**Hand-over after the customer visit**

The customer is a garden-tool brand that sells only through its own web shop. It wants a robotic lawn mower for private lawns of up to 800 m², kept inside the buried boundary wire that its buyers already have. Plan for 60,000 a year.

**Work**
- Cut at least 200 mm wide, at any height from 25 to 45 mm, set by hand.
- Drive at 0.35 m/s or more and climb 35%.
- Mow 1.15 h per charge at an average of 20 W. The brand's 18 V, 2.1 Ah pack (104 x 24 x 72 mm) is given.

**Dock (exists)**
- It gives 28 V at 1.3 A through two sprung contacts.
- They press inward with 5 N each on points 107 mm apart, 187 mm above the ground and 54 mm behind the mower's foremost point.
- Parking scatters by 15 mm fore and aft.

**Surroundings and safety**
- It stays out all season in sun and rain: IPX4.
- IEC 60335-2-107 applies. The blades must rest within 2 s of a press on the stop control or of a lift.
- It will bump into trees and furniture.
- It must take 80 N from a hand pressing down on either side of its top.
- One hand must be able to carry it, clear of the blades.

**Parcels and returns**
- The mower itself, unpacked: at most 650 x 480 x 280 mm and 10.5 kg.
- It must survive a 0.6 m drop in its carton.
- Most returns are for scratched covers and blunt blades. Owners should change the cover without tools, and the blades with a household screwdriver.

**Cost:** 240 euros ex works, without dock.

Our maker is a mid-sized appliance firm with its own moulding, toolroom, board assembly and final assembly. Its regular suppliers do castings, sheet metal, extrusions, turned and milled parts, rubber, wire, pressings, motors and plating.

The designer's answer:

## What the lawn and the parcel ask

I design for 9.4 kg, or 92 N. On a 35% slope the pull is 92 × 0.33 = 30 N. Grass drag of a tenth of the weight, my assumption, adds 9 N. A bump at 0.39 m/s carries ½ × 9.4 × 0.39² = 0.7 J.

The pack holds 18 × 2.1 = 38 Wh. Mowing for 1.15 h at 20 W takes 23 Wh, which leaves room for ageing and the way home.

## Layout

| Choice | Taken | Alternative | Why it loses |
|---|---|---|---|
| Drive | two driven rear wheels, steered by their speed difference | four driven wheels | two more gearmotors add 1.06 kg and much of the cost aim |
| Front | two casters, 252 mm apart | one in the middle | a push 123 mm off centre, 146 mm ahead of the axle, falls outside a base only 88 mm to each side; two casters give 149 mm |
| Skin | body floating on rubber | body fixed to the chassis | every bump goes straight into the sealed chassis |
| Cutter | disc with three swinging blades | rigid bar | a stone meets the whole rotor, not one 2.4 g blade |
| Body's process | injection moulding | thermoforming | ribs, sockets and clip catches would become extra glued pieces |

The axle is at the back and the cutter 180 mm ahead of it. The blade circle lies 105 mm inside the hem at the sides and about 70 mm at the waist ahead of the wheels.

## A body that may hit things

Four rubber columns let the body move 10 mm fore and aft and 5 mm sideways. Stopping 0.7 J in 10 mm means 70 N on average; fins then meet the chassis. Whether the rubber takes up all of that first isn't shown: the columns' stiffness has to be worked out, and bumps tried. An accelerometer reports the bump, so no switches are needed in the skirt. Two posts catch the body when a hand presses on one side.

The glossy top cover is a separate moulding on eight clips, with two finger notches in the body at its edge. A new one can be sent by post, but the clips must first be changed so that a pull by hand releases them.

## Wheel drives

- **Torque:** the slope alone needs 30 × 0.106 / 2 = 1.6 N m per wheel; with drag it is 2.1. The planetary gearmotor gives 2 N m rated and 4.5 peak, so long climbs in thick grass overload it, and it must give way to one rated above 2.1 N m.
- **Speed:** 35 rpm on a 106 mm radius gives 0.39 m/s.
- **Bearings:** the wheel's middle is 37 mm outside the outer bearing, and the bearings are 12 mm apart. At 46 N per wheel the outer one carries 46 × 49 / 12 = 188 N.
- **Shaft:** 46 × 37 N mm on 12 mm diameter gives 10 MPa.
- **Grip:** a 0.7 kg steel bar lies low down, under the axle.

## Blades that give way

A sealed 56 mm motor drives the disc directly. Its 0.09 N m at 2,300 rpm is 22 W; average mowing must stay well below that. The blades cut a 220 mm circle and swing back under the disc when they strike something.

A 198 mm skid plate turns freely below on two bearings, so it can rest on the grass while the disc spins. The blade screws are reached through its holes.

## Height without opening the dry room

The cutter's motor sits in a carrier that slides on two 8 mm rods. A knob turns a 68-tooth gear, its 12-tooth pinion and a screw of 6 mm lead. The full 30 mm takes 318° of the knob, and each of its 20° detents is 1.9 mm.

The thread's mean diameter is 22 mm, so friction above 6 / (π × 22) = 0.09 holds the load; whether the wet thread keeps that much under vibration is to be tested. One guide bush is round and the other slotted, so that scatter in the rods' distance can't jam the slide.

The carrier passes through the floor, so its well is a wet room with drains. A wall and a second seal part it from the electronics.

## Rain, wires and stopping

Two chassis mouldings close on a 4 mm sponge cord squeezed by 1.3 mm, with 16 screws. A membrane lets the chassis breathe.

The cutter's cable has slack for the travel and leaves the well through a rubber seal. The charging wires hang in a loop that takes up the float. The display ribbon is folded so that the lid can be lifted while it is plugged in.

The stop key, the open hatch, a lift and a tilt all make the controller brake the motors. Each caster drops 10 mm when it leaves the ground, and its magnet leaves a Hall switch. A separate latch, worked by the key, the hatch or both casters, cuts the wheel motors' drivers 1.5 s later. The cutting motor's driver it cuts at once; a relay on the main board then drops and shorts that motor's windings, even without power. In such a stop the controller therefore brakes only the wheels. A lost magnet reads as a stop. A lift by the tail loop, though, leaves both casters on the ground, so the tail needs a lift sensor of its own, wired to controller and latch; its kind has yet to be worked out.

## What the pieces are made of

At 60,000 a year moulds pay for themselves. Walls get draft, bearing seats are reamed after moulding, and thread-forming screws save most inserts.

| Pieces | Material | Process |
|---|---|---|
| Body, top cover, hatch, key and rocker, wings, wheel faces | ASA, for sunlight | moulded |
| Lower chassis, wheels | PP-GF30 | moulded |
| Bumper, hub caps, guard, board clamps | PP | moulded |
| Upper chassis, battery and strip holders | PC-ABS | moulded |
| Motor housings | PBT-GF30, which takes up little water | moulded, reamed |
| Carrier, bridge, disc, skid bearing's housing and cover, caster halves, hatch and tilt supports | PA6-GF30 | moulded; bearing seats and round guide bush reamed |
| Lifting screw, gear, knob, caster sleeves | acetal | moulded; sleeves reamed |
| Columns; cable seal | NR; EPDM | moulded |
| Wheel shafts; disc hub | stainless 303; free-cutting steel | turned |
| Caster spindles | stainless 304 | bent, drilled |
| Blades; skid plate | stainless 420; 430 | stamped; blades hardened and ground |
| Blade screws | 23MnB4 | cold headed |
| Charging strips | brass C260 | progressive die, plated |
| Ballast | S235 | sawn, drilled, plated |
| Key and detent springs; hatch springs | stainless 304; 301 | coiled |
| Display pane | PC | die cut |
| Circuit boards | FR4 | assembled in-house |

Motors, battery, bearings, the other seals, damper, keypad, connectors and common screws are bought.

## Building and mending

Rods, casters, ballast and drives go on the lower chassis first. The cutting module, boards and battery drop in from above, and the plugged lid closes them in. Disc and skid plate follow from below, then the wheels. The body snaps onto its columns, its charging plug goes in from below, and the top cover comes last.

## Against the brief

| Target | Verdict |
|---|---|
| 60,000 a year | not shown; the processes suit it, but cycle times, mould cavities and assembly hours have to be worked out |
| Buyers' boundary wire | to be tested; sensor boards at front and rear carry upright coils, but the brand must first tell us the wire's signal |
| 800 m² | to be tested; 0.39 × 0.22 × 4,140 s = 355 m² swept per charge, before overlap and turns |
| Cut 200 mm wide, 25 to 45 mm high | met: 220; 20 to 50 |
| 0.35 m/s | met: 0.39 at rated speed |
| 35% slope | missed in thick grass: 2.1 N m against 2 rated, until the gearmotor is changed; then to be tested, for grip and for motor heat |
| 1.15 h at 20 W | energy suffices; the average draw is to be tested |
| Dock | to be tested; the strips are 107 mm across at 187 mm height, and their 56 mm leave 18 mm each way after the float; they slope by 6°, so scatter and float together can shift their edge by 2.6 mm up or down, and a contact could miss an edge of 3.5 mm; below its rounded bend the edge is therefore flat for 9 mm, centred at 187 mm, which leaves 9 / 2 - 2.6 = 1.9 mm each way for the height tolerances of mower and dock |
| IPX4, IEC 60335-2-107 | to be tested |
| All season in sun | open for bumper, hub caps and wheels; their polypropylene needs UV-stabilised grades, which the model doesn't name yet |
| Blades at rest in 2 s | not yet met for a lift by the tail, and to be tested; if the controller fails, a disc whose power is merely cut only coasts, so the latch itself switches off the cutting motor's driver at once and then has the windings shorted; that is then the disc's only brake, so the controller times each stop and refuses to restart after a slow one |
| 80 N on one side | to be tested; the post sees 1 MPa, but the chassis ear under it would see about 43 MPa if it hung on the seal groove's 2.5 mm floor alone; two ribs, 1.8 mm thick and 15 mm deep below the groove, tie it to the chassis wall 18 mm away, for 80 × 18 × 6 / (2 × 1.8 × 15²) = 11 MPa |
| One-handed carrying | to be tested; the loop at the tail is clear of the blades; with the mower hanging nose down, a plain 4 mm bar would see about 31 MPa from the weight alone, so the bar is 11 mm deep, with ribs between pockets, and its section modulus of 470 mm³ gives 92 × 100 / 4 / 470 = 5 MPa, or 15 MPa in a jerk of three times the weight; a finger gap of 24 mm would be tight for gloves, so it is 34 mm, and the bumper bulges back over the loop |
| Size | met: about 593 x 430 x 241 mm |
| 10.5 kg | met: 9.4 kg |
| 0.6 m drop | to be tested; battery and ballast are screwed down |
| Cover and blades changed at home | cover: not yet met, as its clips have square catches that a plain pull doesn't release; they must slope, and the pull be tested; blades: met by slotted screws, though their thread locker must be a weak grade |
| 240 euros | not costed; two drive motors, a direct-driven disc and thread-forming screws serve it |

My other trade-offs are the short bearing span, which keeps the drives narrow, and the 0.3 mm play in the motor's hexagon, which gives a little backlash when the wheels reverse.

The model that follows doesn't have the tail's lift sensor, the stronger gearmotors or the cover's sloping catches yet. For safety, the missing sensor holds up its release.

design.py (build123d, millimetres) builds the pieces and their assembly, and ends with product, the parts list, where each made piece names the folder of its shop programs. Its other words: bodies: what moves as one, the first standing still; joins: how the copies of a body hold; joints: a tree, each at 0 in the pose drawn; holds_by: the pair that keeps a setting, or hand, or load; lifted: off the floor for this move; stops: copies that meet at the end of a range; couples: gears, screws, belts and cables; followers: pushed along until they touch; rolls: how it runs on the floor; springs: their two ends; cables: drawn only; order: each copy with the way it comes from, and how far; show: about six seconds of the product at work; along: threaded on before the wire is fixed; flexes: a piece that bends as the hinge; yearly: how many are made in a year; spec: the ratings, loads, sizes and flows of such a product; drives: what moves each axis; tools: tool points with their payload. Part 1 of 4:

FILE: design.py
"""Robotic lawn mower: two drive wheels, two casters, a disc with three swinging blades, a sealed chassis under a floating body.

The drive axle lies over y = 0, the nose points to -y, the mower's left is +x. Large pieces are built where they stand.
"""

from bisect import bisect
from functools import cache
from itertools import accumulate, pairwise
from math import acos, atan2, cos, degrees, dist, pi, radians, sin, sqrt, tan

from build123d import *


def polar(r, angle, at=(0, 0)):
    return at[0] + r * cos(radians(angle)), at[1] + r * sin(radians(angle))


def ring_of(r, count, first=0, at=(0, 0)):
    return [polar(r, first + 360 * k / count, at) for k in range(count)]


def paired(points):
    return [(side * x, *rest) for x, *rest in points for side in ((1, -1) if x else (1,))]


# Body and top cover. One row a station round the left side, from the nose to the tail; each column is a line that runs round the body.
HEM_Z = 48
STATIONS = [
    # hem x, y    bumper band       foot of the wall  chamfer           cover seam        fin crest         valley            shoulder     crown
    ((0, -436), (0, -435, 82), (0, -428, 94), (0, -424, 131), (0, -420, 141), None, None, (0, -409), (0, -245)),
    ((36, -435), (36, -434, 82), (35, -427, 94), (35, -423, 131), (35, -419, 141), None, None, (34, -408), (8, -245)),
    ((62, -432), (62, -430, 105), (61, -423, 117), (61, -422, 131), (60, -417, 141), None, None, (58, -406), (14, -244)),
    ((112, -421), (111, -419, 106), (110, -413, 117), (110, -412, 132), (108, -407, 142), None, None, (103, -395), (23, -241)),
    ((160, -400), (159, -398, 106), (157, -393, 117), (156, -392, 134), (153, -387, 143), None, None, (145, -376), (30, -236)),
    ((194, -372), (193, -371, 105), (189, -367, 116), (188, -366, 136), (183, -361, 146), None, None, (173, -353), (35, -230)),
    ((210, -335), (208, -335, 102), (207, -334, 114), (206, -334, 141), (199, -330, 152), None, None, (187, -324), (38, -223)),
    ((215, -275), (213, -275, 100), (212, -275, 114), (210, -275, 151), (204, -274, 162), None, None, (191, -272), (40, -211)),
    ((215, -232), (213, -232, 100), (209, -232, 116), (207, -232, 159), (200, -232, 171), None, None, (182, -234), (40, -199)),
    ((215, -195), (213, -195, 96), (195, -197, 121), (193, -197, 166), (185, -199, 178), None, None, (162, -203), (40, -184)),
    ((214, -160), (212, -161, 93), (175, -167, 126), (173, -167, 172), (162, -167, 184), None, None, (135, -172), (40, -166)),
    ((197, -143), (195, -145, 105), (170, -150, 126), (167, -150, 175), (154, -149, 188), None, None, (127, -151), (40, -150)),
    ((174, -133), (172, -135, 116), (168, -136, 128), (166, -135, 177), (151, -134, 190), None, None, (124, -134), (40, -134)),
    ((174, -120), (172, -120, 118), (171, -120, 130), (167, -119, 181), (150, -118, 194), (139, -118, 203), (130, -118, 210), (122, -118), (40, -118)),
    ((180, -106), (177, -106, 122), (176, -106, 140), (172, -105, 188), (152, -102, 201), (141, -102, 209), (128, -102, 213), (121, -102), (40, -102)),
    ((193, -85), (190, -85, 128), (188, -85, 160), (183, -84, 203), (164, -80, 215), (148, -78, 225), (127, -80, 217), (120, -80), (40, -80)),
    ((204, -58), (201, -58, 132), (199, -58, 176), (194, -57, 219), (177, -52, 229), (159, -46, 237), (125, -50, 221), (118, -50), (40, -52)),
    ((207, -20), (204, -20, 134), (202, -20, 180), (198, -20, 223), (181, -18, 231), (161, -14, 238), (122, -16, 222), (115, -16), (40, -20)),
    ((204, 20), (201, 20, 134), (199, 20, 180), (196, 20, 222), (180, 18, 231), (159, 16, 237), (118, 14, 222), (111, 13), (40, 6)),
    ((197, 58), (194, 57, 132), (192, 57, 176), (189, 56, 215), (174, 52, 228), (153, 48, 234), (114, 41, 221), (107, 38), (39, 26)),
    ((180, 87), (177, 85, 128), (175, 84, 168), (173, 81, 205), (158, 70, 220), (141, 67, 229), (110, 60, 219), (103, 55), (36, 38)),
    ((152, 111), (150, 108, 124), (149, 107, 162), (147, 104, 196), (138, 86, 212), (123, 81, 224), (103, 73, 218), (96, 66), (31, 46)),
    ((116, 129), (115, 126, 120), (114, 124, 158), (113, 122, 189), (108, 99, 206), (101, 90, 220), (90, 81, 218), (84, 73), (25, 51)),
    ((68, 138), (68, 135, 120), (67, 133, 158), (67, 131, 188), (66, 107, 206), (64, 97, 219), (60, 87, 220), (56, 79), (16, 54)),
    ((52, 139), (52, 136, 120), (52, 134, 158), (52, 132, 188), (51, 107, 205), (49, 98, 219), (46, 88, 221), (43, 80), (12, 55)),
    ((0, 140), (0, 137, 120), (0, 135, 158), (0, 133, 189), (0, 108, 205), (0, 99, 219), (0, 89, 222), (0, 81), (0, 56)),
]
CREASE_BLENDS = (4, 4, 5, 0, 6, 4, 6)  # how far each line from the band to the shoulder is blended out
SKIRT_BEVELS, DECK_BEVELS = (0.5, 0.5, 0.5), (1, 0.5, 1)  # inside the skirt and under the cover the body has bevels in their place, of this share of the width
CROWN = [(-440, 148), (-410, 164), (-380, 179), (-350, 192), (-310, 207), (-260, 222), (-200, 233), (-150, 238), (-90, 240), (-30, 239), (10, 236), (50, 231), (90, 223), (130, 213)]  # y, z on the centre line
CROWN_RADIUS = 500  # across the bonnet
BODY_WALL, COVER_WALL, DECK_WALL, COVER_GAP = 3.5, 2.5, 3.5, 0.4
DECK_TOP = COVER_WALL + COVER_GAP  # depth of the body's deck under the skin
DECK_BOTTOM = DECK_TOP + DECK_WALL
ARCH = [(-127, 30), (-117, 163), (-66, 208), (-20, 213), (34, 212), (61, 203), (90, 180), (122, 159), (180, 159), (180, 30)]  # y, z of the wheel opening
ARCH_RADII, ARCH_X, TAIL_Y = [0, 22, 25, 150, 70, 45, 80, 30, 0, 0], 108.5, 121.6
BUMPER_SEAM = [(82, 159), (56, 181)]  # x, z where the seam rises over the badge field
HATCH_OPENING = [(0, -260), (52, -252), (70, -150), (77, -64), (77, -4), (71, 6), (66, 130)]
HATCH_OPENING_RADII = [190, 24, 500, 600, 10, 10, 0]
DECK_WINDOW = [(0, -267), (57, -258), (75, -150), (81, -64), (81, -2), (75, 8), (69, 112)]
DECK_WINDOW_RADII = [190, 28, 500, 600, 10, 10, 3]
OPENING_FLANGE, SHUT_OFF = 9, 3.2  # the cover's rim leans so many degrees, and the mould's halves shut on each other under it
NOSE_FRONT, NOSE_LENGTH, NOSE_TOP, NOSE_FOOT, NOSE_SLOPE, NOSE_EDGE = -419, 88, 195, 86, 6, 4
NOSE_HALF_FRONT, NOSE_HALF_REAR, NOSE_RAKE, NOSE_TAPER, NOSE_WALL = 32, 44, 6.5, 6, 3.2
NOSE_PLANE = Plane((0, NOSE_FRONT, NOSE_TOP), x_dir=(1, 0, 0), z_dir=(0, -sin(radians(NOSE_SLOPE)), cos(radians(NOSE_SLOPE))))
NOSE_NOTCH, NOSE_NOTCH_RADII = [(47, -329), (59, -340), (69, -408), (76, -418), (76, -445)], [6, 10, 10, 0, 0]
TROUGH_FRONT, TROUGH_REAR, TROUGH_SLOPE = (71, -412, 149.5), (60, -328), 27  # the dock's contacts pass beside the nose
COLLAR_HALF, COLLAR_Y, COLLAR_Z = 49, -311, 208
CLIPS = [(135, -397), (201, -240), (174, -183), (148, 78)]  # on the cover seam
CLIP_WIDTH, CLIP_LENGTH, CLIP_CATCH, CLIP_SLOT, CLIP_BARB = 12, 15, 11, 1, 0.6
FINGER_NOTCH, FINGER_NOTCH_Z = [(82, 100), (120, 90), (123, 101), (84, 112)], 202
TAIL_RECESS, TAIL_RECESS_SLOPE = (60, 122, 195.8), 23  # behind the stop key: the corner where its floor runs out
DRAIN_Y, DRAIN_D = -284, 8  # in the deck
DECK_RIB_X, DECK_RIB_Y, DECK_RIB_Z, DECK_RUNGS = (86, 104), (-220, 26), 205, range(-200, 21, 36)  # a ladder of ribs on each side

# Charging strips, in the plane of the nose's top
WING = [(34.5, 2), (53, 7), (53, 65), (44, 72)]
WING_TOP, WING_THICK, TONGUE_WIDTH, TONGUE_END, STRIP_Y = -3.3, 2.4, 38, 14, 36
STRIP_THICK, STRIP_LENGTH, STRIP_HEAD, STRIP_EDGE, STRIP_LIP, STRIP_PEG_X = 0.8, 56, 45, 52, 10.6, 22  # the lip is flat for 9 below its bend, and the middle of that lies 187 above the ground
STRIP_Z = WING_TOP - WING_THICK - STRIP_THICK
STRIP_HOLDER, STRIP_SCREW_Y, STRIP_BOSS_Z = 56, -382, 183
STRIP_TAB, STRIP_TAB_Y, RECEPTACLE = (8, 6.3), -14, (19, 7.8, 3.2)  # a 6.3 x 0.8 push-on tab to DIN 46244, and the receptacle on its wire

# Rear bumper: one row a station from the tail round to the front; x, y, and how much of the ribbed profile shows there.
BUMPER_PLAN = [(0, 134, 1), (50, 133, 1), (90, 128, 1), (118, 118, 1), (136, 102, 0.2), (143, 82, 0), (146, 55, 0), (125, 10, 0), (0, -10, 0)]
BUMPER_PROFILE = [(20, 18.5), (60, 18.5), (91, 23.5), (110, -4), (130, -6), (147, 0), (160, 0), (220, 0)]  # z, and how far it stands out; low down it clears the carrying loop
BUMPER_FRONT, BUMPER_FOOT, BUMPER_RELIEF, BUMPER_WALL, BUMPER_GAP = 72, 61, 72, 3.2, 0.3
BUMPER_NOTCH, BUMPER_EAR = [(91, BUMPER_FOOT), (78, BUMPER_RELIEF)], (133, 186)
BADGE_TOP, BADGE_FOOT = (54, 136, 181), (42, 142, 128)
BUMPER_TAB, BUMPER_SCREWS = 2.6, [(84, 117, 147), (0, 121, 168)]  # x, the mating face's y, z

# Hatch and stop key
HATCH = [(0, -238), (46, -232), (60, -145), (66, -40), (66, 11), (45, 11), (43, 24)]
HATCH_RADII = [200, 20, 500, 600, 4, 3, 4]
HATCH_WALL, HATCH_SKIRT, HATCH_LIFT, HATCH_OPENS = 2.4, 9, 1.5, 70
HINGE_Y, HINGE_Z, PIN_D, HINGE_PIN = -221, 212, 4, 70
HATCH_LUG_X, SUPPORT_LUG_X, LUG, LEAD_IN = 33.4, 29, 3, 0.6
LUG_WEB = [(-231.8, 218), (-225, 213), (-217, 213), (-180, 229), (-180, 240), (-231.8, 240)]  # y, z of a web from the skirt through each lug, for a push against the open stop
SUPPORT_SCREWS = paired([(20, -212)])
DAMPER_D, DAMPER_LENGTH, DAMPER_CORE, DAMPER_RIB, DAMPER_X = 10, 8, 6.5, 1.6, 23
COIL_WIRE, COIL_R, COIL_TURNS, COIL_PITCH, COIL_LEG, COIL_PRELOAD, COIL_X = 1.1, 3.3, 10.5, 1.2, 13, 105, (14.2, -1.6)
CRADLE_X, CRADLE_END_X = (5, 11), (0, 15.7)  # ribs of the support that hold both coils on the axis until the pin is in
CATCH_WIDTH, CATCH_FACE, CATCH_GRIP, CATCH_NOTCH, CATCH_NOTCH_Z, BARB_X, STRIKER = 16, 21.7, 2.1, 20, 213, (-6, 0, 6), (27, 17, 3)  # the hatch's barbs hook under a bar of the rocker: its width, front and height
HATCH_RIB_X, REST_X, REST_Y, REST_Z, HATCH_OVER = 37, 28, 13, 207, 0.2  # it is pressed so many degrees past shut, onto two rests, for the catch to snap in
KNURL_HOLE = PIN_D - 0.04
ROCKER = [(44, 26.5), (46.5, 13.5), (65, 13.5), (59, 101)]
ROCKER_RADII = [3, 4, 4, 8]
ROCKER_RIM, ROCKER_WALL, ROCKER_SLOPE, ROCKER_BROW = 196, 2.4, 9, (84, 220)
KEY_PLANE = Plane((0, 52, 225), x_dir=(1, 0, 0), z_dir=(0, sin(radians(ROCKER_SLOPE)), cos(radians(ROCKER_SLOPE))))
KEY, KEY_HEIGHT, KEY_TAPER, KEY_DISH, KEY_SCREWS = [(54, -17), (47, 18)], 9.6, 30, 0.6, paired([(28, 0)])
PIVOT_Y, PIVOT_Z, CHEEK_X, KEY_LUG_X, PIVOT_PIN, KEY_TRAVEL = 24, 218, 54.5, 57.6, 12, 7  # close under the key's top, so that a push up to 60 degrees from upright works it
KEY_REST, KEY_HEEL = (22, 200), (59, 80)  # x and z of the posts that stop the rocker at rest, x and y where its rim lands
KEY_SPRING_Y, KEY_SPRING_Z, KEY_SPRING_D, KEY_SPRING_WIRE, KEY_SPRING_FREE = 48, (172, 200), 10, 0.8, 40
# Each magnet holds unipolar Hall switches on (3.9 mT at most; off by 0.9), so that a lost one stops the mower. The key's gives 7 mT at rest and none
# from 4 degrees, and the hatch lets go at 5.4; the hatch's gives 26 mT shut.
MAGNET_D, MAGNET_THICK, MAGNET_TUBE = 15, 5, 18.4
MAGNET_Y, MAGNET_Z, HATCH_MAGNET = 72.9, 175.3, (44, -45, 211)

# Rear wheels, about their own axis: z = 0 is the outer face
AXLE_Z, WHEEL_X, WHEEL_R, WHEEL_WIDTH, WHEEL_WALL, RIM_WALL, FACE_R = 106, 188, 101, 32, 4, 3.5, 92
LUGS, LUG_ROOT, LUG_TIP, LUG_LENGTH = 15, 7, 4, 17
TAB = [(12, 78), (24, 94)]
WHEEL_WEB, WHEEL_SEAT, WHEEL_HUB, HUB_HEX = -21.5, -17.5, -36, 16
FACE_WALL, SPOKE_Z, POCKET_Z, FACE_PAD = 2.5, -12, -18, -15
SPOKES, SPOKE_ROOT, SPOKE_TIP, SPOKE_FLANK, DISH_R = 6, (17.5, 41), (11, 81, -7), 42, 68  # half width, radius and z
CAP_R, CAP_RIM, CAP_TOP_R, CAP_TOP, CAP_WALL, CAP_LOBE, WHEEL_WASHER = 37, SPOKE_Z + 1.2, 26, 2, 2, 49, (13, 37, 3)
CAP_FIELD = 24, CAP_TOP + 0.3
CAP_HOOK, CAP_CATCH = 7, -17.5

# Everything from here on lies under the covers

PILOT = {2.9: 2.3, 3.5: 2.8, 4.2: 3.4}  # for the thread-forming screws
WALL, TUB_WALL = 3, 4
LAND, SEAT_GRIP = 4.6, 0.1  # of a bearing seat, which is reamed so much under size that it still grips wet and warm
END_PLAY = 0.2  # of a pair of bearings between shoulder and clip
COVE, SMALL_COVE = 1.5, 1  # in the inside corners of the mouldings; the small one where a seal or a tight corner leaves no more room

# Chassis
TUB, TUB_RADII = [(50, -345), (96, -255), (111, -70), (111, 94)], [25, 60, 100, 28]
TUB_DRAFT, TUB_EDGE, SEAL_Z, FRONT_FLOOR, REAR_FLOOR, RAMP = 1.5, 9, 150, 86, 58, (-100, -70)
TUB_RIBS = [(84, -215, FRONT_FLOOR), (86, -195, FRONT_FLOOR), (88, -175, FRONT_FLOOR), (90, -155, FRONT_FLOOR), (93, -115, FRONT_FLOOR), (97, -60, REAR_FLOOR), (97, 48, REAR_FLOOR)]
CORD_D, GROOVE, GROOVE_DEPTH, RIM_LIP, TONGUE, SQUEEZE = 4, 4.4, 5, 2.2, 2.4, 1.3
RIM = GROOVE + RIM_LIP
CHASSIS_SCREWS = paired([(24, -355.5), (78, -313.5), (108.2, -234), (113, -176), (118, -114), (121.5, -60), (121.5, 60), (62, 104.5)])
DECK_Z, TURRET_Z, CONSOLE_Z = 168, 200, 208
WELL, WELL_RADII, WELL_Z = [(50, -230), (50, -150), (26, -106)], [30, 40, 20], 162.3
WELL_GROOVE = 3.6  # grips its cord, which hangs in the upper chassis while that is put on
CONSOLE, CONSOLE_RADII = [(63, -96), (63, 7)], 10
COLUMNS = paired([(122, -272, SEAL_Z), (94, 45, DECK_Z)])
COLUMN_SHOULDER, COLUMN_NECK, COLUMN_FLOOR, SOCKET_D, FLOAT = 32, 13, 4, 20, 10
COLUMN_BUSH, COLUMN_FLANGE = (4.3, 8), (16, 1.2)
FRONT_STOP, REAR_STOP = (44, -350.5), (72, 85)  # x and y on the chassis' rim, x and z on its rear wall
HANDLE, HANDLE_INSIDE, HANDLE_FOOT, HANDLE_TOP = (54, 138), (50, 126), 68, [(100.4, 149.9), (109, 104), (138.5, 91)]  # half width and rear y; y, z along its top
TILT_SUPPORTS, TILT_HEIGHT = paired([(123, -146)]), 50
GROMMET_AT, GROMMET_D, FILTER_AT, FILTER_D, PLUG_AT, PLUG_D = (-14.5, -325.5), 12, (-45, -272), 22, (-58, 52), 16
FILTER_BOSS_D, FILTER_Z = 33, DECK_Z + 6  # the breather stands above the rain that runs over the deck

# Wheel drives, about the axle: z = 0 is the face of the chassis' pad
PAD_X, PAD_BORE, SPIGOT, PAD_RING = 122, 57, 11, 2.5
PAD_SCREWS = [(i * 34, j * 24) for i in (1, -1) for j in (1, -1)]
GEARMOTOR_D, GEARMOTOR_LENGTH, GEARMOTOR_FLANGE, GEARMOTOR_HEX = 42, 84, 55, 7
GEARMOTOR_PILOT, GEARMOTOR_SCREWS, GEARMOTOR_PEGS, COUPLING = (25, 2), ring_of(24.3, 3, 90), ring_of(24.3, 3, 30), GEARMOTOR_HEX + 0.3
GEARMOTOR_HOLE, PEG_PLAY = 3.2, 0.3  # in its flange; the pegs have play, so that the pilot alone centres it
AXLE_BEARING, AXLE_BEARINGS_Z, AXLE_SEAL_Z, AXLE_COLLAR = (12, 15.8, 24, 6), (-2, 10), 20, 15
SEAL_D, SEAL_WIDTH = 28, 7
SHAFT_START, SHAFT_SOCKET = -5.5, 9
SHAFT_HEX = (28, WHEEL_X + WHEEL_SEAT - WHEEL_WALL - PAD_X)
SHAFT_END = WHEEL_X - 3.5 - PAD_X
CIRCLIP_GROOVE = (11.5, 1.1)

# Casters, about the swivel axis
CASTERS = paired([(126, -322)])
CASTER_R, CASTER_HALF, TRAIL, CASTER_ARM, CASTER_ARM_Z, ROD, ROD_BEND = 43, 22, 24, 31, 94, 8, 12
CASTER_BEARING, SWIVEL_BEARINGS_Z, CASTER_BEARING_X, LOCK_WASHER = (8, 10.6, 16, 5), (108, SEAL_Z - 5), 12, (15, 1.3)
ROD_TOP, ROD_END, CROSS_PIN = SEAL_Z + 4, -20.5, (2, 10)  # a spring pin is the shoulder behind each pair of bearings
CASTER_SCREWS = ring_of(25, 3, 90)
# Lift sensing: each caster swivels in a sleeve that drops when its wheel leaves the ground. The sleeve's magnet gives a Hall switch inside the wall 7 mT, and none from 7 down.
CASTER_DROP, SLEEVE_D, SLEEVE_PLAY, SLEEVE_TAPER, GUIDE_BOSS = 10, 21.6, 0.4, 0.6, 28
ARM_Z, ARM_TURN, ARM_POST, ARM_POST_D, ARM_REACH, DROP_WASHER = SWIVEL_BEARINGS_Z[0] + WALL, 8, 24, 8.6, 50, (4.3, 12, 1)

# Cutting system, about the disc's axis, at the middle height
DISC_Y, CUT_Z, CUT_TRAVEL, CUT_D = -180, 35, 15, 220
BLADE_LENGTH, BLADE_WIDTH, BLADE_THICK, BLADE_HOLE, BLADE_BEVEL, PIVOT_R = 35, 18, 0.6, 6, 20, 86
BLADE_REACH = sqrt((CUT_D / 2) ** 2 - (BLADE_WIDTH / 2) ** 2) - PIVOT_R
BLADE_PIVOTS = ring_of(PIVOT_R, 3, 90)
BLADE_SHOULDER, BLADE_HEAD, BLADE_RELIEF, BLADE_THREAD = (5.7, 1.2), (10, 2.2), (3.1, 1.1), 5.5
DISC_R, DISC_Z, DISC_SCREWS = 96, 47, ring_of(16.5, 3, 30)
HUB_FLANGE, HUB_BOSS, HUB_PILOT, HUB_TOP, MOTOR_SHAFT = (42, 4), 18, 14, 70, 8
SKID_BEARING, SKID_Z, SKID_D, SKID_THICK, SKID_SCREWS = (8, 11.5, 19, 6), 31, 198, 1.5, ring_of(21, 3, 90)
# The skid plate's two bearings lie face to face and slide onto the hub, where the centre screw clamps their inner rings; so they come off for a change of the disc.
SKID_BEARINGS_Z, SKID_SHOULDER = (SKID_Z, SKID_Z + SKID_BEARING[3]), SKID_Z + 2 * SKID_BEARING[3]
SKID_SEAT, SKID_LIP, JOURNAL_PLAY = SKID_BEARING[3] + LAND, 2, 0.02
HUB_END, HUB_SEAT, HUB_THREAD, SET_SCREW_Z, SHAFT_FLAT = SKID_Z + 0.5, 17, 14, 58, 3.4
CARRIER_FOOT, CARRIER_R, MOTOR_Z, MOTOR_D, MOTOR_LENGTH = 61, 32.5, 73, 56, 44
CARRIER_TOP = SEAL_Z - CUT_TRAVEL
MOTOR_SCREWS, GUARD_SCREWS, GUARD_R = ring_of(18, 3, 90), ring_of(26.5, 3, 30), 98
GUIDES, GUIDE_D, GUIDE_Z, GUIDE_PLAY, BUSH_D = paired([(24.5, 44)]), 8, (82, 162), 0.1, 14  # two rods beside the lifting screw, so that the slide can't cock
GUIDE_SLOT = 1.2  # so much longer than wide is the bridge's socket for the second rod
WELL_DRAINS, STEM_COLLAR = paired([(41, 0)]), (28, 5)  # the well is a wet room, sealed from the rest
MODULE, GEAR_TEETH, PINION_TEETH, PINION_SHIFT, BACKLASH, GEAR_Z, GEAR_WIDTH = 1.25, 68, 12, 0.3, 0.3, 168, 7
LIFT_Y = MODULE * (GEAR_TEETH + PINION_TEETH) / 2
LIFT_D, LIFT_ROOT, LEAD, LIFT_JOURNAL, LIFT_FOOT, NUT_Z = 24, 20, 6, 19, 14, 124
LIFT_COLLAR, LIFT_TOP = 22, SEAL_Z - 0.6  # the collar that has its end play under the bridge; the thread's flats are as far apart
KNOB_TURN = CUT_TRAVEL / LEAD * 360 * PINION_TEETH / GEAR_TEETH
BRIDGE_SCREWS, GEAR_SPIGOT, STEM_D, STEM_FLAT, STEM_TOP = paired([(35, -28), (38.5, 28)]), 12, 17, 7.3, 216
DETENT_R, DETENTS, BALL_D, DETENT_SEAT, DETENT_WIRE, DETENT_FREE = 33, 18, 6, 4.6, 0.6, 14
KNOB_D, KNOB_Z = 48, (TURRET_Z + 1.5, 222)
CABLE_Y, CABLE_Z, CABLE_D, CABLE_GRIP, CABLE_NOTCH = 14, 156.3, 5.5, 0.5, (12, 11.5)

# Battery, ballast and boards
BATTERY, BATTERY_Y, BATTERY_Z, BATTERY_SCREW_X = (104, 24, 72), -51, 64, 64
BATTERY_PAD = 18, 20, 3
HOLDER_Z = BATTERY_Z + BATTERY[2] + BATTERY_PAD[2] - 1  # squeezes the pad by a third
BALLAST, BALLAST_Z, BALLAST_SCREWS = (150, 50, 12), 71, paired([(14, 0)])
BOARD = 1.6
MAIN_BOARD, MAIN_Y, MAIN_Z, MAIN_SHOULDER, MAIN_RIBS, MAIN_TAB = (190, 88), 72, 72, (20, 67), (-72, 72), (14, 91.7)  # the tab brings the stop key's switches up to the deck
LOOP_BOARD, LOOP_BOARDS, LOOP_RIBS = (115, 42), [(-316, 96), (44, 68)], (-24, 24)  # y of the back, z of the lower edge
LIFT_SWITCH = 55, 10
BOARD_NOTCH, CLAMP_REACH = 3, 9
CLAMPS = [(x, MAIN_Y - BOARD / 2, MAIN_Z + MAIN_SHOULDER[1], -1) for x in (85, -85)] + [(0, y + BOARD / 2, z + LOOP_BOARD[1], -1) for y, z in LOOP_BOARDS]
DISPLAY_BOARD, DISPLAY_Y, DISPLAY_Z = (104, 80), -45, 194
DISPLAY_SCREWS = paired([(46, 34), (46, -34)])
LCD, LCD_Y, PANE, KEYPAD = (72, 32, 8.6), -68, (72, 32, 1), (112, 92, 0.8)
KEYPAD_VENT, KEYPAD_VENT_D = (0, DISPLAY_Y + 17), 6  # the keypad's domes breathe into the chassis

# Sockets, in their boards' own x and y
MAIN_SOCKETS = {"battery": (-20, 78), "left wheel": (62, 48), "right wheel": (-62, 48), "cutter": (42, 78), "charger": (-42, 78), "display": (18, 76)}
MAIN_JACKS, LOOP_JACK = {"front loop": (-75, 80), "rear loop": (75, 80)}, (22, LOOP_BOARD[1])  # at their mouths
SOCKETS = {"Battery": (9.7, 7.4, 9.9), "Charger": (6.7, 7.4, 9.9), "Motor": (15.7, 7.4, 9.9), "Ribbon": (20.3, 8.9, 9.1), "Loop": (13.2, 14, 18), "Loom": (18, 13, 32)}  # Micro-Fit 3.0, IDC 2.54, 6P6C and Superseal 1.5
LOOM_AT, LOOM_D = (0, TUB[0][1] - RIM - SOCKETS["Loom"][1] / 2 - 0.1, SEAL_Z + 2), 5  # its mouth looks down: the body's loom is plugged in from below
SOCKET_WALL, SOCKET_DEPTH, PLUG_GRIP = 0.9, 7.5, 7
FERRITE, FERRITE_AT = (5, 14.3, 28.6), (20, 30, 127)  # bore, diameter, length; on each wheel motor's lead
JACK_PEGS = 7.9, 5.08  # behind the mouth of a 6P6C modular jack, and to each side
RIBBON_SOCKET, KEYPAD_SOCKET, TAIL_SLOT, RIBBON_CORES = (24, 22), (0, 24), 36, 10

# Sketches and features that many pieces use


def outline(points, radii=0):
    """A polygon with rounded corners."""
    radii = radii if isinstance(radii, (list, tuple)) else [radii] * len(points)
    corners = [Vector(*p) for p in points]
    if sum(a.cross(b).Z for a, b in pairwise(corners + corners[:1])) < 0:
        corners, radii = corners[::-1], radii[::-1]
    runs = []
    for before, corner, after, r in zip(corners[-1:] + corners, corners, corners[1:] + corners[:1], radii):
        a, b = (before - corner).normalized(), (after - corner).normalized()
        half = acos(max(-1, min(1, a.dot(b)))) / 2
        runs.append([corner + a * (r / tan(half)), corner + (a + b).normalized() * (r / sin(half) - r), corner + b * (r / tan(half))] if r else [corner])
    edges = []
    for run, following in zip(runs, runs[1:] + runs[:1]):
        edges += [Edge.make_three_point_arc(*run)] if len(run) == 3 else []
        edges.append(Edge.make_line(run[-1], following[0]))
    face = Face(Wire(edges))
    return face if face.normal_at().Z > 0 else -face


def both_sides(points, radii=0):
    """The same from its half on +x."""
    radii = list(radii) if isinstance(radii, (list, tuple)) else [radii] * len(points)
    other = [((-x, y), r) for (x, y), r in zip(points, radii) if x][::-1]
    return outline([*points, *(p for p, r in other)], radii + [r for p, r in other])


def slab(width, length, radius=0, at=(0, 0)):
    return outline([(at[0] + i * width / 2, at[1] + j * length / 2) for i, j in ((-1, -1), (1, -1), (1, 1), (-1, 1))], radius)


def disc(d, at=(0, 0)):
    return Pos(*at) * Face(Wire.make_circle(d / 2))


def grown(face, by):
    bigger = Face(face.outer_wire().offset_2d(by)) if by else face
    return bigger if bigger.normal_at().Z > 0 else -bigger


def prism(face, start, end, draft=0, plane=Plane.XY):
    """The face drawn from one height over the plane to another; it narrows by the draft as it goes."""
    height = abs(end - start)
    if draft < 0:
        return prism(grown(face, height * tan(radians(-draft))), end, start, -draft, plane)
    solid = Solid.extrude_taper(face, (0, 0, height), draft) if draft else Solid.extrude(face, (0, 0, height))
    return plane.offset(start).location * (solid if (end > start) == (solid.center().Z > 0) else solid.mirror(Plane.XY))


def pad(faces, start, end, draft=0, plane=Plane.XY, mode=Mode.ADD):
    add([prism(face, start, end, draft, plane) for face in (faces if isinstance(faces, list) else [faces])], mode=mode)


def pocket(faces, start, end, draft=0, plane=Plane.XY):
    pad(faces, start, end, draft, plane, Mode.SUBTRACT)


def seat_floor(seat, lip, z, way):
    """From the corner of a reamed bearing seat to its lip; inside a ledge, the shoulder slopes that way at the drill's point angle"""
    ledge = seat - 0.25
    return [(seat, z), (ledge, z), (lip, z + way * (ledge - lip) * tan(radians(31)))]


def spun(profile, radii=0):
    """The solid that a profile of (radius, z) sweeps about z."""
    return Solid.revolve(Plane.XZ.location * outline(profile, radii), 360, Axis.Z)


def peg(d, start, end, draft=0.75):
    return spun([(0, start), (d / 2, start), (d / 2 - abs(end - start) * tan(radians(draft)), end), (0, end)])


def led_in(d, mouth, end, draft):
    """A hole with a chamfer at its mouth."""
    way = 1 if end > mouth else -1
    return spun([(0, mouth), (d / 2 + LEAD_IN, mouth), (d / 2, mouth + way * LEAD_IN), (d / 2 - abs(end - mouth) * tan(radians(draft)), end), (0, end)])


def copies(solid, points, plane=Plane.XY):
    return [plane.location * Pos(*p) * solid for p in points]


def pegs(points, d, start, end, draft=0.75, plane=Plane.XY):
    add(copies(peg(d, start, end, draft), points, plane))


def holes(points, d, start, end, draft=0.6, plane=Plane.XY):
    add(copies(peg(d, start, end, draft), points, plane), mode=Mode.SUBTRACT)


def around(solid, count, first=0):
    return [Rot(0, 0, first + 360 * k / count) * solid for k in range(count)]


def with_mirror(solid):
    return [solid, solid.mirror(Plane.YZ)]


def level_faces(part, z):
    return [face for face in part.faces().filter_by(Plane.XY) if abs(face.center().Z - z) < 0.01]


def roots(part, z):
    """The edges round all that stands on the level faces at that height."""
    return [edge for face in level_faces(part, z) for wire in face.inner_wires() for edge in wire.edges()]


def borders(part, z):
    """The outer edges of the level faces at that height."""
    return [edge for face in level_faces(part, z) for edge in face.outer_wire().edges()]


def edges_on(part, plan, z):
    """The edges that follow a plan's outline at that height."""
    line = Pos(0, 0, z) * plan.outer_wire()
    return [edge for face in level_faces(part, z) for edge in face.edges() if line.distance_to(edge @ 0.5) < 0.1]


def hexagon(across, at=(0, 0)):
    return outline(ring_of(across / sqrt(3), 6, 0, at))


def bar(a, b, width):
    """A rib's foot from a to b."""
    side = Vector(b[1] - a[1], a[0] - b[0]).normalized() * (width / 2)
    return outline([Vector(*a) - side, Vector(*a) + side, Vector(*b) + side, Vector(*b) - side])


def hanging_rib(a, b, width, tip, root):
    """A rib from a to b that is so wide at its tip, and has draft all round up to its root."""
    more = (root - tip) * tan(radians(0.6))
    run = (Vector(*b) - Vector(*a)).normalized() * more
    return prism(bar(tuple(Vector(*a) - run)[:2], tuple(Vector(*b) + run)[:2], width + 2 * more), root, tip, 0.6)


def gusset(profile, thick):
    """A radial rib with draft, from its profile of (radius, z), which begins at the root."""
    return prism(outline(profile), -thick, thick, plane=Plane.XZ) & prism(slab(200, thick), profile[0][1], profile[-1][1], 0.75)


def facets(planes, depth=0, radius=0):
    """The block that lies behind the planes (a point and an outward normal each), so deep under them, with rounded edges; the first is its sharp base."""
    with BuildPart() as block:
        with Locations(planes[0][0]):
            Box(700, 700, 700)
        for k, (point, normal) in enumerate(planes):
            split(bisect_by=Plane(point, z_dir=normal).offset(-depth if k else depth), keep=Keep.BOTTOM)
        if radius:
            base = max(block.faces(), key=lambda face: face.normal_at().dot(Vector(planes[0][1]).normalized()))
            fillet([edge for edge in block.edges() if edge not in base.edges()], radius)
    return block.part.solid()


def leaning(heading, rise):
    """A direction: so many degrees round from +x, and so many up."""
    return Vector(*polar(cos(radians(rise)), heading), sin(radians(rise)))


def both_faces(point, normal):
    return [(point, normal), ((-point[0], *point[1:]), Vector(-normal.X, normal.Y, normal.Z))]


def gear_outline(teeth, shift, first):
    """Involute teeth; the middle of the first one points that way."""
    pitch, angle = MODULE * teeth / 2, radians(20)
    base, root, tip = pitch * cos(angle), pitch - MODULE * (1.25 - shift), pitch + MODULE * (1 + shift)
    involute = lambda r: sqrt(max(r * r / base / base - 1, 0)) - acos(min(base / r, 1))
    half = lambda r: degrees((MODULE * (pi / 2 + 2 * shift * tan(angle)) - BACKLASH / 2) / 2 / pitch + involute(pitch) - involute(r))
    low = max(base, root)
    radii = [low, (low + tip) / 2, tip]
    edges = []
    for k in range(teeth):
        middle = first + 360 * k / teeth
        rising, falling = ([polar(r, middle + way * half(r)) for r in radii[::-way]] for way in (-1, 1))
        following = middle + 360 / teeth - half(low)
        gap = [falling[-1], *([polar(root, middle + half(low)), polar(root, following)] if root < base else []), polar(low, following)]
        edges += [Edge.make_three_point_arc(*rising), Edge.make_line(rising[-1], falling[0]), Edge.make_three_point_arc(*falling), *(Edge.make_line(a, b) for a, b in pairwise(gap))]
    return Face(Wire(edges))


# The sculpted skins

UP = Vector(0, 0, 1)


def eased(knots, values, t):
    """The value at t of a smooth curve through the given ones that doesn't overshoot them."""
    rates = [(b - a) / (v - u) for (u, v), (a, b) in zip(pairwise(knots), pairwise(values))]
    steps = [v - u for u, v in pairwise(knots)]
    inner = [(p * h + q * g) / (g + h) for (p, q), (g, h) in zip(pairwise(rates), pairwise(steps))]
    slopes = [rates[0], *(min(m, 3 * p, 3 * q, key=abs) if p * q > 0 else 0 for m, (p, q) in zip(inner, pairwise(rates))), rates[-1]]
    k = min(max(bisect(knots, t) - 1, 0), len(rates) - 1)
    h = knots[k + 1] - knots[k]
    s = (t - knots[k]) / h
    return (1 + 2 * s) * (1 - s) ** 2 * values[k] + s * (1 - s) ** 2 * h * slopes[k] + s * s * (3 - 2 * s) * values[k + 1] + s * s * (s - 1) * h * slopes[k + 1]


@cache
def crown_line(y):
    return sum(eased(*zip(*CROWN), y + step) for step in (-12, -6, 0, 6, 12)) / 5


def dome(x, y, depth=0):
    """Height of the bonnet, or of a surface so deep under it."""
    return crown_line(y) - x * x / (2 * CROWN_RADIUS) - depth * sqrt(1 + (x / CROWN_RADIUS) ** 2 + (crown_line(y + 0.5) - crown_line(y - 0.5)) ** 2)


def faired(rows, step):
    """Ribs at even steps through the stations of one side, square to the middle plane at both ends."""
    flip = lambda row: [(-x, y, z) for x, y, z in row]
    rows = [flip(rows[1]), *rows, flip(rows[-2])]
    knots = [0, *accumulate(sum(map(dist, a, b)) / len(a) for a, b in pairwise(rows))]
    count = round((knots[-2] - knots[1]) / step)
    spots = [knots[1] + (knots[-2] - knots[1]) * k / count for k in range(count + 1)]
    return [[Vector(*(eased(knots, values, t) for values in zip(*line))) for line in zip(*rows)] for t in spots]


def facing(ribs):
    """For each point of each rib, the outward normals of the flanks below and above it."""
    flip = lambda rib: [Vector(-p.X, p.Y, p.Z) for p in rib]
    normals = []
    for before, rib, after in zip([flip(ribs[1]), *ribs], ribs, [*ribs[1:], flip(ribs[-2])]):
        runs = [b - a for a, b in pairwise(rib)]
        normals.append([((q - p).cross(below).normalized(), (q - p).cross(above).normalized()) for p, q, below, above in zip(before, after, runs[:1] + runs, runs + runs[-1:])])
    return normals


def sunk(rib, normals, depth):
    return [p - (a + b) * (depth / (1 + a.dot(b))) for p, (a, b) in zip(rib, normals)]


def flanks(points, blends, bevels=None):
    """A rib cut into runs: two points for a straight one or a bevel, three for the blend over a crease."""
    runs, last = [], points[0]
    for before, corner, after, blend, bevel in zip(points, points[1:], points[2:], blends, bevels or [0] * len(blends)):
        if blend:
            back = 1 / sqrt(blend**-2 + (2.5 / (before - corner).length) ** 2 + (2.5 / (after - corner).length) ** 2)
            a, b = (corner + (p - corner).normalized() * back * (bevel or 1) for p in (before, after))
            runs += [[last, a], [a, b] if bevel else [a, (a + b + corner * 2) / 4, b]]
            last = b
        else:
            runs.append([last, corner])
            last = corner
    return runs + [[last, points[-1]]]


def domed(points, blends, depth, bevels=None):
    """A rib whose last run follows the bonnet to the crown, and ends on a level lid inside the hatch opening."""
    shoulder, crown = points[-2:]
    on_dome = lambda p: Vector(p.X, p.Y, dome(p.X, p.Y, depth))
    lead = (on_dome(shoulder + (crown - shoulder) * 0.05) - on_dome(shoulder)) * 20
    runs = flanks([*points[:-1], shoulder + lead], blends, bevels)[:-1]
    start = runs[-1][-1]
    lift = start - on_dome(start)
    arc = [on_dome(start + (crown - start) * (k / 6)) + lift * (1 - k / 6) for k in range(7)]
    return runs + [arc, [arc[-1], Vector(crown.X * 0.6, -95 + (crown.Y + 95) * 0.9, 246 - depth * 2)]]


def skinned(ribs):
    """The solid inside ribs that go round the left side, and their mirror image; the first and the last line are level."""

    def line(points):
        ends = [Vector(q.X / 3, p.Y, p.Z) for p, q in ((points[0], points[1]), (points[-1], points[-2]))]
        poles = [points[0], ends[0], *points[1:-1], ends[1], points[-1]]
        return Edge.make_bspline(poles, [0] * 3 + list(range(len(points))) + [len(points) - 1] * 3, 3)

    strips = [[line(points) for points in zip(*runs)] for runs in zip(*ribs)]
    faces = [face for strip in strips for face in Shell.make_loft([Wire([edge]) for edge in strip], ruled=len(strip) == 2).faces()]
    lids = [Face(Wire([edge, edge.mirror(Plane.YZ)])) for edge in (strips[0][0], strips[-1][-1])]
    return Solid(Shell(faces + [face.mirror(Plane.YZ) for face in faces] + lids))


@cache
def body_ribs():
    rows = []
    for hem, band, foot, chamfer_line, seam, crest, valley, shoulder, crown in STATIONS:
        shoulder = (*shoulder, dome(*shoulder))
        between = lambda f: tuple(a + (b - a) * f for a, b in zip(seam, shoulder))
        rows.append([(*hem, HEM_Z), band, foot, chamfer_line, seam, crest or between(0.36), valley or between(0.66), shoulder, (*crown, dome(*crown))])
    ribs = faired(rows, 7)
    for rib in ribs:
        rib[7] = Vector(rib[7].X, rib[7].Y, dome(rib[7].X, rib[7].Y))
        lead = rib[7] + (rib[8] - rib[7]) * 0.05
        rib.insert(8, Vector(lead.X, lead.Y, dome(lead.X, lead.Y)))
    return [(rib[:8] + rib[9:], normals[:8] + normals[9:]) for rib, normals in zip(ribs, facing(ribs))]


def seam_frame(rib, normals):
    """The point on the cover seam, the cover's normal there, and the level way outward."""
    below, above = normals[4]
    return rib[4], above, Vector(below.X + above.X, below.Y + above.Y, 0).normalized()


@cache
def body_skin(share):
    """Skirt, arches and the sunken deck that carries the cover: 0 gives the outside, 1 the inside."""
    wall, deck, ribs = BODY_WALL * share, DECK_TOP + DECK_WALL * share, []
    for rib, normals in body_ribs():
        seam, normal, out = seam_frame(rib, normals)
        low, high = sunk(rib, normals, wall), sunk(rib, normals, deck)
        low[0] += (low[0] - low[1]) * ((low[0].Z - HEM_Z + 4 * share) / (low[1].Z - low[0].Z))
        if share:
            step = [seam + (rib[3] - seam).normalized() * 5 - normals[4][0] * (wall + 0.6), seam - normal * deck - UP * 0.4]
        else:
            step = [seam + out * 0.7 - UP * 0.4, seam + out * 0.5 - UP * 2.2, seam - normal * deck - UP * 0.4]
        sharp = [0] * len(step)
        ribs.append(domed(low[:4] + step + high[5:], [*CREASE_BLENDS[:3], *sharp, *CREASE_BLENDS[4:]], deck, [*(bevel * share for bevel in SKIRT_BEVELS), *sharp, *DECK_BEVELS]))
    return skinned(ribs)


@cache
def cover_skin(depth):
    """The top cover's outside, with its narrow upright rim, or its inside."""
    ribs = []
    for rib, normals in body_ribs():
        seam, normal, out = seam_frame(rib, normals)
        level = lambda p, z: Vector(p.X, p.Y, z)
        inner, land = seam - normal * COVER_WALL, seam - UP * 1.6
        foot = seam + out * ((seam.Z - 100) * tan(radians(SHUT_OFF)))
        rim = [level(foot + out * 3.2, 96), land * 2 - inner, inner] if depth else [level(foot, 100), seam]
        ribs.append(domed(rim + sunk(rib, normals, depth)[5:], [*[0] * (len(rim) - 1), *CREASE_BLENDS[4:]], depth))
    return skinned(ribs)


@cache
def bumper_skin(depth):
    rows = []
    for before, (x, y, share), after in zip([(-50, 133), *BUMPER_PLAN], BUMPER_PLAN, [*BUMPER_PLAN[1:], (-125, 10)]):
        out = Vector(before[1] - after[1], after[0] - before[0]).normalized() * share
        rows.append([(x + out.X * bulge, y + out.Y * bulge, z) for z, bulge in BUMPER_PROFILE])
    ribs = faired(rows[::-1], 7)
    return skinned([flanks(sunk(rib, normals, depth), [4, 2, 3, 4, 3, 3]) for rib, normals in zip(ribs, facing(ribs))])


@cache
def under_dome(depth):
    """All that lies under the middle of the bonnet."""
    arcs = [[(x, y, dome(x, y, depth)) for x in (-100, 0, 100)] for y in range(-290, 131, 20)]
    return Solid.make_loft([Wire([Edge.make_three_point_arc(a, b, c), *(Edge.make_line(p, q) for p, q in pairwise([c, (*c[:2], 150), (*a[:2], 150), a]))]) for a, b, c in arcs])


def nose(depth):
    flare = degrees(atan2(NOSE_HALF_REAR - NOSE_HALF_FRONT, NOSE_LENGTH))
    corner = (NOSE_HALF_FRONT, NOSE_FRONT, NOSE_TOP)
    rear = NOSE_PLANE.from_local_coords((0, NOSE_LENGTH, 0))
    return facets([((0, NOSE_FRONT, NOSE_FOOT), -UP), (corner, NOSE_PLANE.z_dir), (corner, leaning(-90, NOSE_RAKE)), (rear, leaning(90, 3)), *both_faces(corner, leaning(-flare, NOSE_TAPER))], depth, NOSE_EDGE - depth)


def trough(depth):
    x, y, z = TROUGH_FRONT
    rear = Vector(*TROUGH_REAR, z + (TROUGH_REAR[1] - y) * tan(radians(TROUGH_SLOPE)))
    wall = (rear - Vector(x, y, z)).cross(leaning(0, 42)).normalized()
    return facets([((0, y, 240), UP), (rear, leaning(90, TROUGH_SLOPE - 90)), (rear, leaning(90, -42)), ((0, y - 40, z), leaning(-90, 0)), *both_faces(TROUGH_FRONT, wall)], -depth, 5 + depth)


def tail_recess(depth):
    x, y, z = TAIL_RECESS
    return facets([((0, y, z + 20), UP), (TAIL_RECESS, leaning(-90, TAIL_RECESS_SLOPE - 90)), ((0, y - 22, z), leaning(-90, 0)), ((0, y + 8, z), leaning(90, 0)), *both_faces(TAIL_RECESS, leaning(0, -30))], -depth, 2 + depth)


def collar(depth):
    """The frame that the cover carries round the back of the nose."""
    corner = (COLLAR_HALF, COLLAR_Y, COLLAR_Z)
    return facets([((0, COLLAR_Y, 175), -UP), (corner, leaning(-90, 70)), (corner, leaning(90, 75)), ((0, COLLAR_Y - 23, 200), leaning(-90, 32)), ((0, COLLAR_Y + 20, 190), leaning(90, 0)), *both_faces(corner, leaning(0, 40))], depth, 5 - depth)


def badge(depth):
    (x0, y0, z0), (x1, y1, z1) = BADGE_TOP, BADGE_FOOT
    side = (Vector(BADGE_TOP) - Vector(BADGE_FOOT)).cross(leaning(-50, 0)).normalized()
    return facets([((0, 110, z1), leaning(-90, 0)), (BADGE_TOP, leaning(90, degrees(atan2(y1 - y0, z0 - z1)))), (BADGE_FOOT, leaning(90, -55)), ((0, y0, z0 + 12), leaning(90, 80)), *both_faces(BADGE_FOOT, side)], depth, 4 - depth)

def seam_block(spot, profile, width, taper=0.015):
    """A section (outward, up) drawn along the cover seam about its nearest point; it narrows downward."""
    ribs = body_ribs()
    k = min(range(len(ribs)), key=lambda k: dist(spot, tuple(ribs[k][0][4])[:2]))
    along = (ribs[k + 1][0][4] - ribs[k - 1][0][4]).normalized()
    out = along.cross(UP).normalized()
    a, b = ([ribs[k][0][4] + along * (side * (width / 2 + z * taper)) + out * r + UP * z for r, z in profile] for side in (-1, 1))
    sides = [[p, q, s, r] for (p, q), (r, s) in zip(pairwise(a + a[:1]), pairwise(b + b[:1]))]
    return Solid(Shell([Face(Wire.make_polygon(corners)) for corners in (a, b, *sides)]))


def clip_parts(profile, width, taper=0.015):
    return [copy for spot in CLIPS for copy in with_mirror(seam_block(spot, profile, width, taper))]


def skirt_openings():
    """The wheel arches, and the tail that the bumper fills."""
    (x0, z0), (x1, z1) = BUMPER_SEAM
    tail = both_sides([(ARCH_X + 1, ARCH[0][1]), (ARCH_X + 1, z0), (x0, z0), (x1, z1)], [0, 0, 0, 5])
    return prism(tail, -ARCH[-1][0], -TAIL_Y, plane=Plane.XZ).fuse(*with_mirror(prism(outline(ARCH, ARCH_RADII), ARCH_X, 250, plane=Plane.YZ)))


def strip_slots():
    """Through both walls of the nose."""
    return [prism(slab(40, TONGUE_WIDTH + 0.6, 0, (x, STRIP_Y)), STRIP_Z - 0.15, WING_TOP + 0.15, plane=NOSE_PLANE) for x in (40, -40)]


def bumper_holes():
    return [Plane.XZ.location * Pos(x, z) * peg(4.6, -y - 1, -y + 6, 0.5) for x, y, z in paired(BUMPER_SCREWS)]


# Body, cover and bumper


@cache
def body_outside():
    with BuildPart() as outside:
        add(body_skin(0))
        add([trough(DECK_TOP), tail_recess(0)], mode=Mode.SUBTRACT)
        add(nose(0))
    return outside.part


@cache
def body_room():
    with BuildPart() as room:
        add(body_skin(1))
        add([trough(DECK_BOTTOM), tail_recess(BODY_WALL)], mode=Mode.SUBTRACT)
        add(nose(NOSE_WALL))
        # Sockets for the columns, ribs, tabs for the bumper, fins that end the float, a boss for the strip holder and the clips' catches
        standing = [Pos(x, y) * peg(SOCKET_D + 5, z + COLUMN_SHOULDER, 235, -1) for x, y, z in COLUMNS]
        ladder = [hanging_rib(*((x, y) for y in DECK_RIB_Y), 1.7, DECK_RIB_Z, 240) for x in DECK_RIB_X] + [hanging_rib(*((x, y) for x in DECK_RIB_X), 1.7, DECK_RIB_Z + 1, 239) for y in DECK_RUNGS]
        standing += with_mirror(ladder[0].fuse(*ladder[1:]).solid())
        standing += [hanging_rib(*((x + end, y - BUMPER_TAB / 2) for end in (-9, 9)), BUMPER_TAB - 0.2, z - 7, 210) for x, y, z in paired(BUMPER_SCREWS)]
        standing += with_mirror(hanging_rib((FRONT_STOP[0], -400), (FRONT_STOP[0], FRONT_STOP[1] - FLOAT - 0.1), 2, SEAL_Z - 6, 173))
        standing += with_mirror(prism(grown(outline(FINGER_NOTCH, 2), 2.2), FINGER_NOTCH_Z - 2.2, 228, -10))
        standing += [Pos(0, STRIP_SCREW_Y) * (peg(7.5, STRIP_BOSS_Z, 200, -0.75) - peg(PILOT[3.5], STRIP_BOSS_Z, STRIP_BOSS_Z + 12, 0.5))]
        add(standing + clip_parts([(-0.3, -CLIP_CATCH), (3, -CLIP_CATCH), (3.3, 0), (-1, 0)], CLIP_WIDTH + 0.6, tan(radians(SHUT_OFF))), mode=Mode.SUBTRACT)
    return room.part


def deck_openings():
    """The window round the hatch, the columns' sockets, the clips' slots and the two notches for lifting the cover."""
    neck = COLUMN_NECK / 2 + 0.1
    socket = spun([(0, -1), (neck, -1), (neck, DECK_WALL), (SOCKET_D / 2, DECK_WALL), (SOCKET_D / 2 + 0.6, 36), (0, 36)])
    cuts = [prism(both_sides(DECK_WINDOW, DECK_WINDOW_RADII), 192, 260, -1), *(Pos(x, y, z + COLUMN_SHOULDER) * socket for x, y, z in COLUMNS)]
    cuts += clip_parts([(-3.2, -CLIP_LENGTH), (CLIP_SLOT - 0.08, -CLIP_LENGTH), (CLIP_SLOT + 0.2, 8), (-3.5, 8)], CLIP_WIDTH + 1)
    return cuts + with_mirror(prism(outline(FINGER_NOTCH, 2), FINGER_NOTCH_Z, 225, -10))


def make_body():
    with BuildPart() as body:
        add(body_outside())
        add(body_room(), mode=Mode.SUBTRACT)
        add(skirt_openings(), mode=Mode.SUBTRACT)
        add([*deck_openings(), *strip_slots(), *bumper_holes(), Pos(0, DRAIN_Y) * peg(DRAIN_D, 195, 230, 0)], mode=Mode.SUBTRACT)
    return body.part


def cover_openings():
    return [prism(both_sides(HATCH_OPENING, HATCH_OPENING_RADII), 255, 60, 0.5), prism(both_sides(NOSE_NOTCH, NOSE_NOTCH_RADII), 215, 60, 0.5)]


def cover_clips():
    """Eight hooks under the rim."""
    tip, catch = CLIP_SLOT + CLIP_BARB, -CLIP_CATCH - 0.1
    return clip_parts([(-1.7, -1.1), (-1.3, -CLIP_LENGTH), (0.5, -CLIP_LENGTH), (tip, catch - 0.8), (tip, catch), (0.75, catch), (0.35, -1.1)], CLIP_WIDTH)


@cache
def cover_outside():
    with BuildPart() as outside:
        add(cover_skin(0))
        add(trough(0), mode=Mode.SUBTRACT)
        add(collar(0))
    return outside.part


@cache
def cover_room():
    opening = both_sides(HATCH_OPENING, HATCH_OPENING_RADII)
    line = grown(opening, 2.4).outer_wire()
    flange_root = lambda at, along: line.distance_to((at.X, at.Y, 0)) < 0.6 and at.Z > dome(at.X, at.Y, OPENING_FLANGE) + 0.5 and abs(along.Z) < 0.9
    with BuildPart() as flange:
        pad(grown(opening, 1.8), 195, 255, -1)
        add(under_dome(OPENING_FLANGE), mode=Mode.SUBTRACT)
    with BuildPart() as room:
        add(cover_skin(COVER_WALL))
        add(trough(COVER_WALL), mode=Mode.SUBTRACT)
        add(collar(COVER_WALL))
        add(flange.part, mode=Mode.SUBTRACT)
        fillet([edge for edge in room.edges() if flange_root(edge @ 0.5, edge % 0.5)], SMALL_COVE)
    return room.part


def make_top_cover():
    with BuildPart() as cover:
        add(cover_outside())
        add(cover_openings(), mode=Mode.SUBTRACT)
        add(cover_room(), mode=Mode.SUBTRACT)
        add(cover_clips())
    return cover.part


def bumper_edges():
    (x0, z0), (x1, z1) = BUMPER_SEAM
    top = [(170, BUMPER_EAR[1]), BUMPER_EAR, (BUMPER_EAR[0] - 9, z0 - BUMPER_GAP), (x0 - 0.2, z0 - BUMPER_GAP), (x1 - 0.2, z1 - BUMPER_GAP)]
    return prism(both_sides([*BUMPER_NOTCH[::-1], (170, BUMPER_FOOT), *top], [5, 5, 0, 0, 3, 3, 5, 5]), -BUMPER_FRONT, -165, 0.5, Plane.XZ)


@cache
def bumper_outside():
    with BuildPart() as outside:
        add([bumper_skin(0), badge(0)])
        add(bumper_edges(), mode=Mode.INTERSECT)
    return outside.part


@cache
def bumper_room():
    with BuildPart() as room:
        add([bumper_skin(BUMPER_WALL), badge(BUMPER_WALL)])
        # Screw bosses, and two fins that take a bump to the chassis at the end of the float
        x, z = REAR_STOP
        wall = TUB[-1][1] - (SEAL_Z - z - 10) * tan(radians(TUB_DRAFT))
        add(with_mirror(prism(slab(2, 20, 0, (x, z)), -wall - FLOAT, -156, -0.6, Plane.XZ)), mode=Mode.SUBTRACT)
        add([Plane.XZ.location * Pos(x, z) * (peg(9, -y, -145, -1) - peg(PILOT[4.2], -y, -y - 11, 0.5)) for x, y, z in paired(BUMPER_SCREWS)], mode=Mode.SUBTRACT)
    return room.part


def make_rear_bumper():
    with BuildPart() as bumper:
        add(bumper_outside())
        add(bumper_room(), mode=Mode.SUBTRACT)
    return bumper.part


def make_left_wing():
    """The ledge that carries a charging strip out of the nose."""
    (x0, y0), *_, (x1, y1) = WING
    with BuildPart() as wing:
        pad([outline(WING, 1.2), slab(STRIP_HEAD + 1 - TONGUE_END, TONGUE_WIDTH, 2, ((STRIP_HEAD + 1 + TONGUE_END) / 2, STRIP_Y))], WING_TOP - WING_THICK, WING_TOP)
        pad(outline([(x0 + 1, y0 + 1.5), (x0 + 4.6, y0 + 2.5), (x1 + 3.4, y1 - 4.2), (x1 + 0.3, y1 - 2)]), WING_TOP - 0.5, -0.6, 14)
        holes([(STRIP_PEG_X, STRIP_Y + y) for y in (-12, 12)], 4.2, WING_TOP, STRIP_Z)
    return wing.part


def make_right_wing():
    with BuildPart() as wing:
        add(make_left_wing().mirror(Plane.YZ))
    return wing.part


def strip_holes():
    """For the holder's pegs."""
    return [(4.2, (STRIP_PEG_X, y)) for y in (-12, 12)]


def tab_side(side):
    """One edge of the push-on tab, from its root to its chamfered tip."""
    (length, width), y = STRIP_TAB, STRIP_TAB_Y
    return [(TONGUE_END, y + side * width / 2), (TONGUE_END - length + 1, y + side * width / 2), (TONGUE_END - length, y + side * (width / 2 - 1))]


def make_charging_strip():
    edge, t = STRIP_EDGE, STRIP_THICK
    half = [(edge, STRIP_LENGTH / 2), (STRIP_HEAD, STRIP_LENGTH / 2), (STRIP_HEAD, TONGUE_WIDTH / 2), (TONGUE_END, TONGUE_WIDTH / 2)]
    with BuildPart() as strip:
        pad(outline(half + [(x, -y) for x, y in half[::-1]], [0, 1, 1, 0, 0, 1, 1, 0]), 0, t)
        pad(outline([(edge - 1, t), (edge + 2 * t, t), (edge + 2 * t, t - STRIP_LIP), (edge + t, t - STRIP_LIP), (edge + t, 0), (edge - 1, 0)], [0, 2 * t, 0, 0, t, 0]), -STRIP_LENGTH / 2, STRIP_LENGTH / 2, plane=Plane.XZ)
        pad(outline(tab_side(1) + tab_side(-1)[::-1]), 0, t)
        pocket([disc(d, spot) for d, spot in strip_holes()], 0, t)
    return strip.part


def make_strip_holder():
    """Pins both strips and wings inside the nose."""
    seat = NOSE_PLANE.to_local_coords(Vector(0, STRIP_SCREW_Y, STRIP_BOSS_Z))
    level = Plane(seat, z_dir=leaning(90, 90 - NOSE_SLOPE))
    with BuildPart() as holder:
        pad(slab(STRIP_HOLDER, TONGUE_WIDTH, 4, (0, STRIP_Y)), STRIP_Z, STRIP_Z - 2.4, 1)
        pegs([(0, seat.Y)], 16.5, STRIP_Z, seat.Z - 6, 2)
        split(bisect_by=level.offset(-2.4))
        pegs(paired([(STRIP_PEG_X, STRIP_Y + y) for y in (-12, 12)]), 4, STRIP_Z, WING_TOP - 0.2, 2)
        add((Pos(0, seat.Y) * peg(12, STRIP_Z, seat.Z - 3, 2)).split(level), mode=Mode.SUBTRACT)
        holes([(0, seat.Y - 0.1)], 4.2, seat.Z + 1, seat.Z - 4)
        pocket([slab(2 * TONGUE_END + 1, 14, 2, (0, STRIP_Y + side * (STRIP_TAB_Y - 2.7))) for side in (1, -1)], STRIP_Z, STRIP_Z - 3, -1)  # open notches for receptacles and wires
    return holder.part


# Hatch and stop key


def pin_hole(x0, x1, y, z, d):
    return prism(disc(d, (y, z)), x0, x1, plane=Plane.YZ)


def hinge_hole(mouth, end, d):
    """On the hatch's axis, with a lead-in where the pin comes in at -x."""
    return Plane.YZ.location * Pos(HINGE_Y, HINGE_Z) * spun([(0, mouth - 1), (d / 2 + LEAD_IN, mouth - 1), (d / 2 + LEAD_IN, mouth), (d / 2, mouth + LEAD_IN), (d / 2, end), (0, end)])


def pin_entries():
    """The holes of the two lugs that the pin passes first: the hatch's, which its knurl grips, and the support's."""
    return hinge_hole(-HATCH_LUG_X - LUG / 2, 2.5 - HATCH_LUG_X, KNURL_HOLE), hinge_hole(-SUPPORT_LUG_X - 1.8, 3 - SUPPORT_LUG_X, PIN_D + 0.2)


def lug(x, y, z, half, root, thick=LUG):
    """A lug across x that ends round the axis at (y, z) and widens toward its root."""
    way = 1 if root > z else -1
    tip, spread = z - way * half, abs(root - z) * 0.06
    side = prism(outline([(y - half, tip), (y + half, tip), (y + half + spread, root), (y - half - spread, root)], [half - 0.5, half - 0.5, 0, 0]), x - 5, x + 5, plane=Plane.YZ)
    return side & prism(slab(thick, 60, 0, (x, y)), tip, root, -0.6)
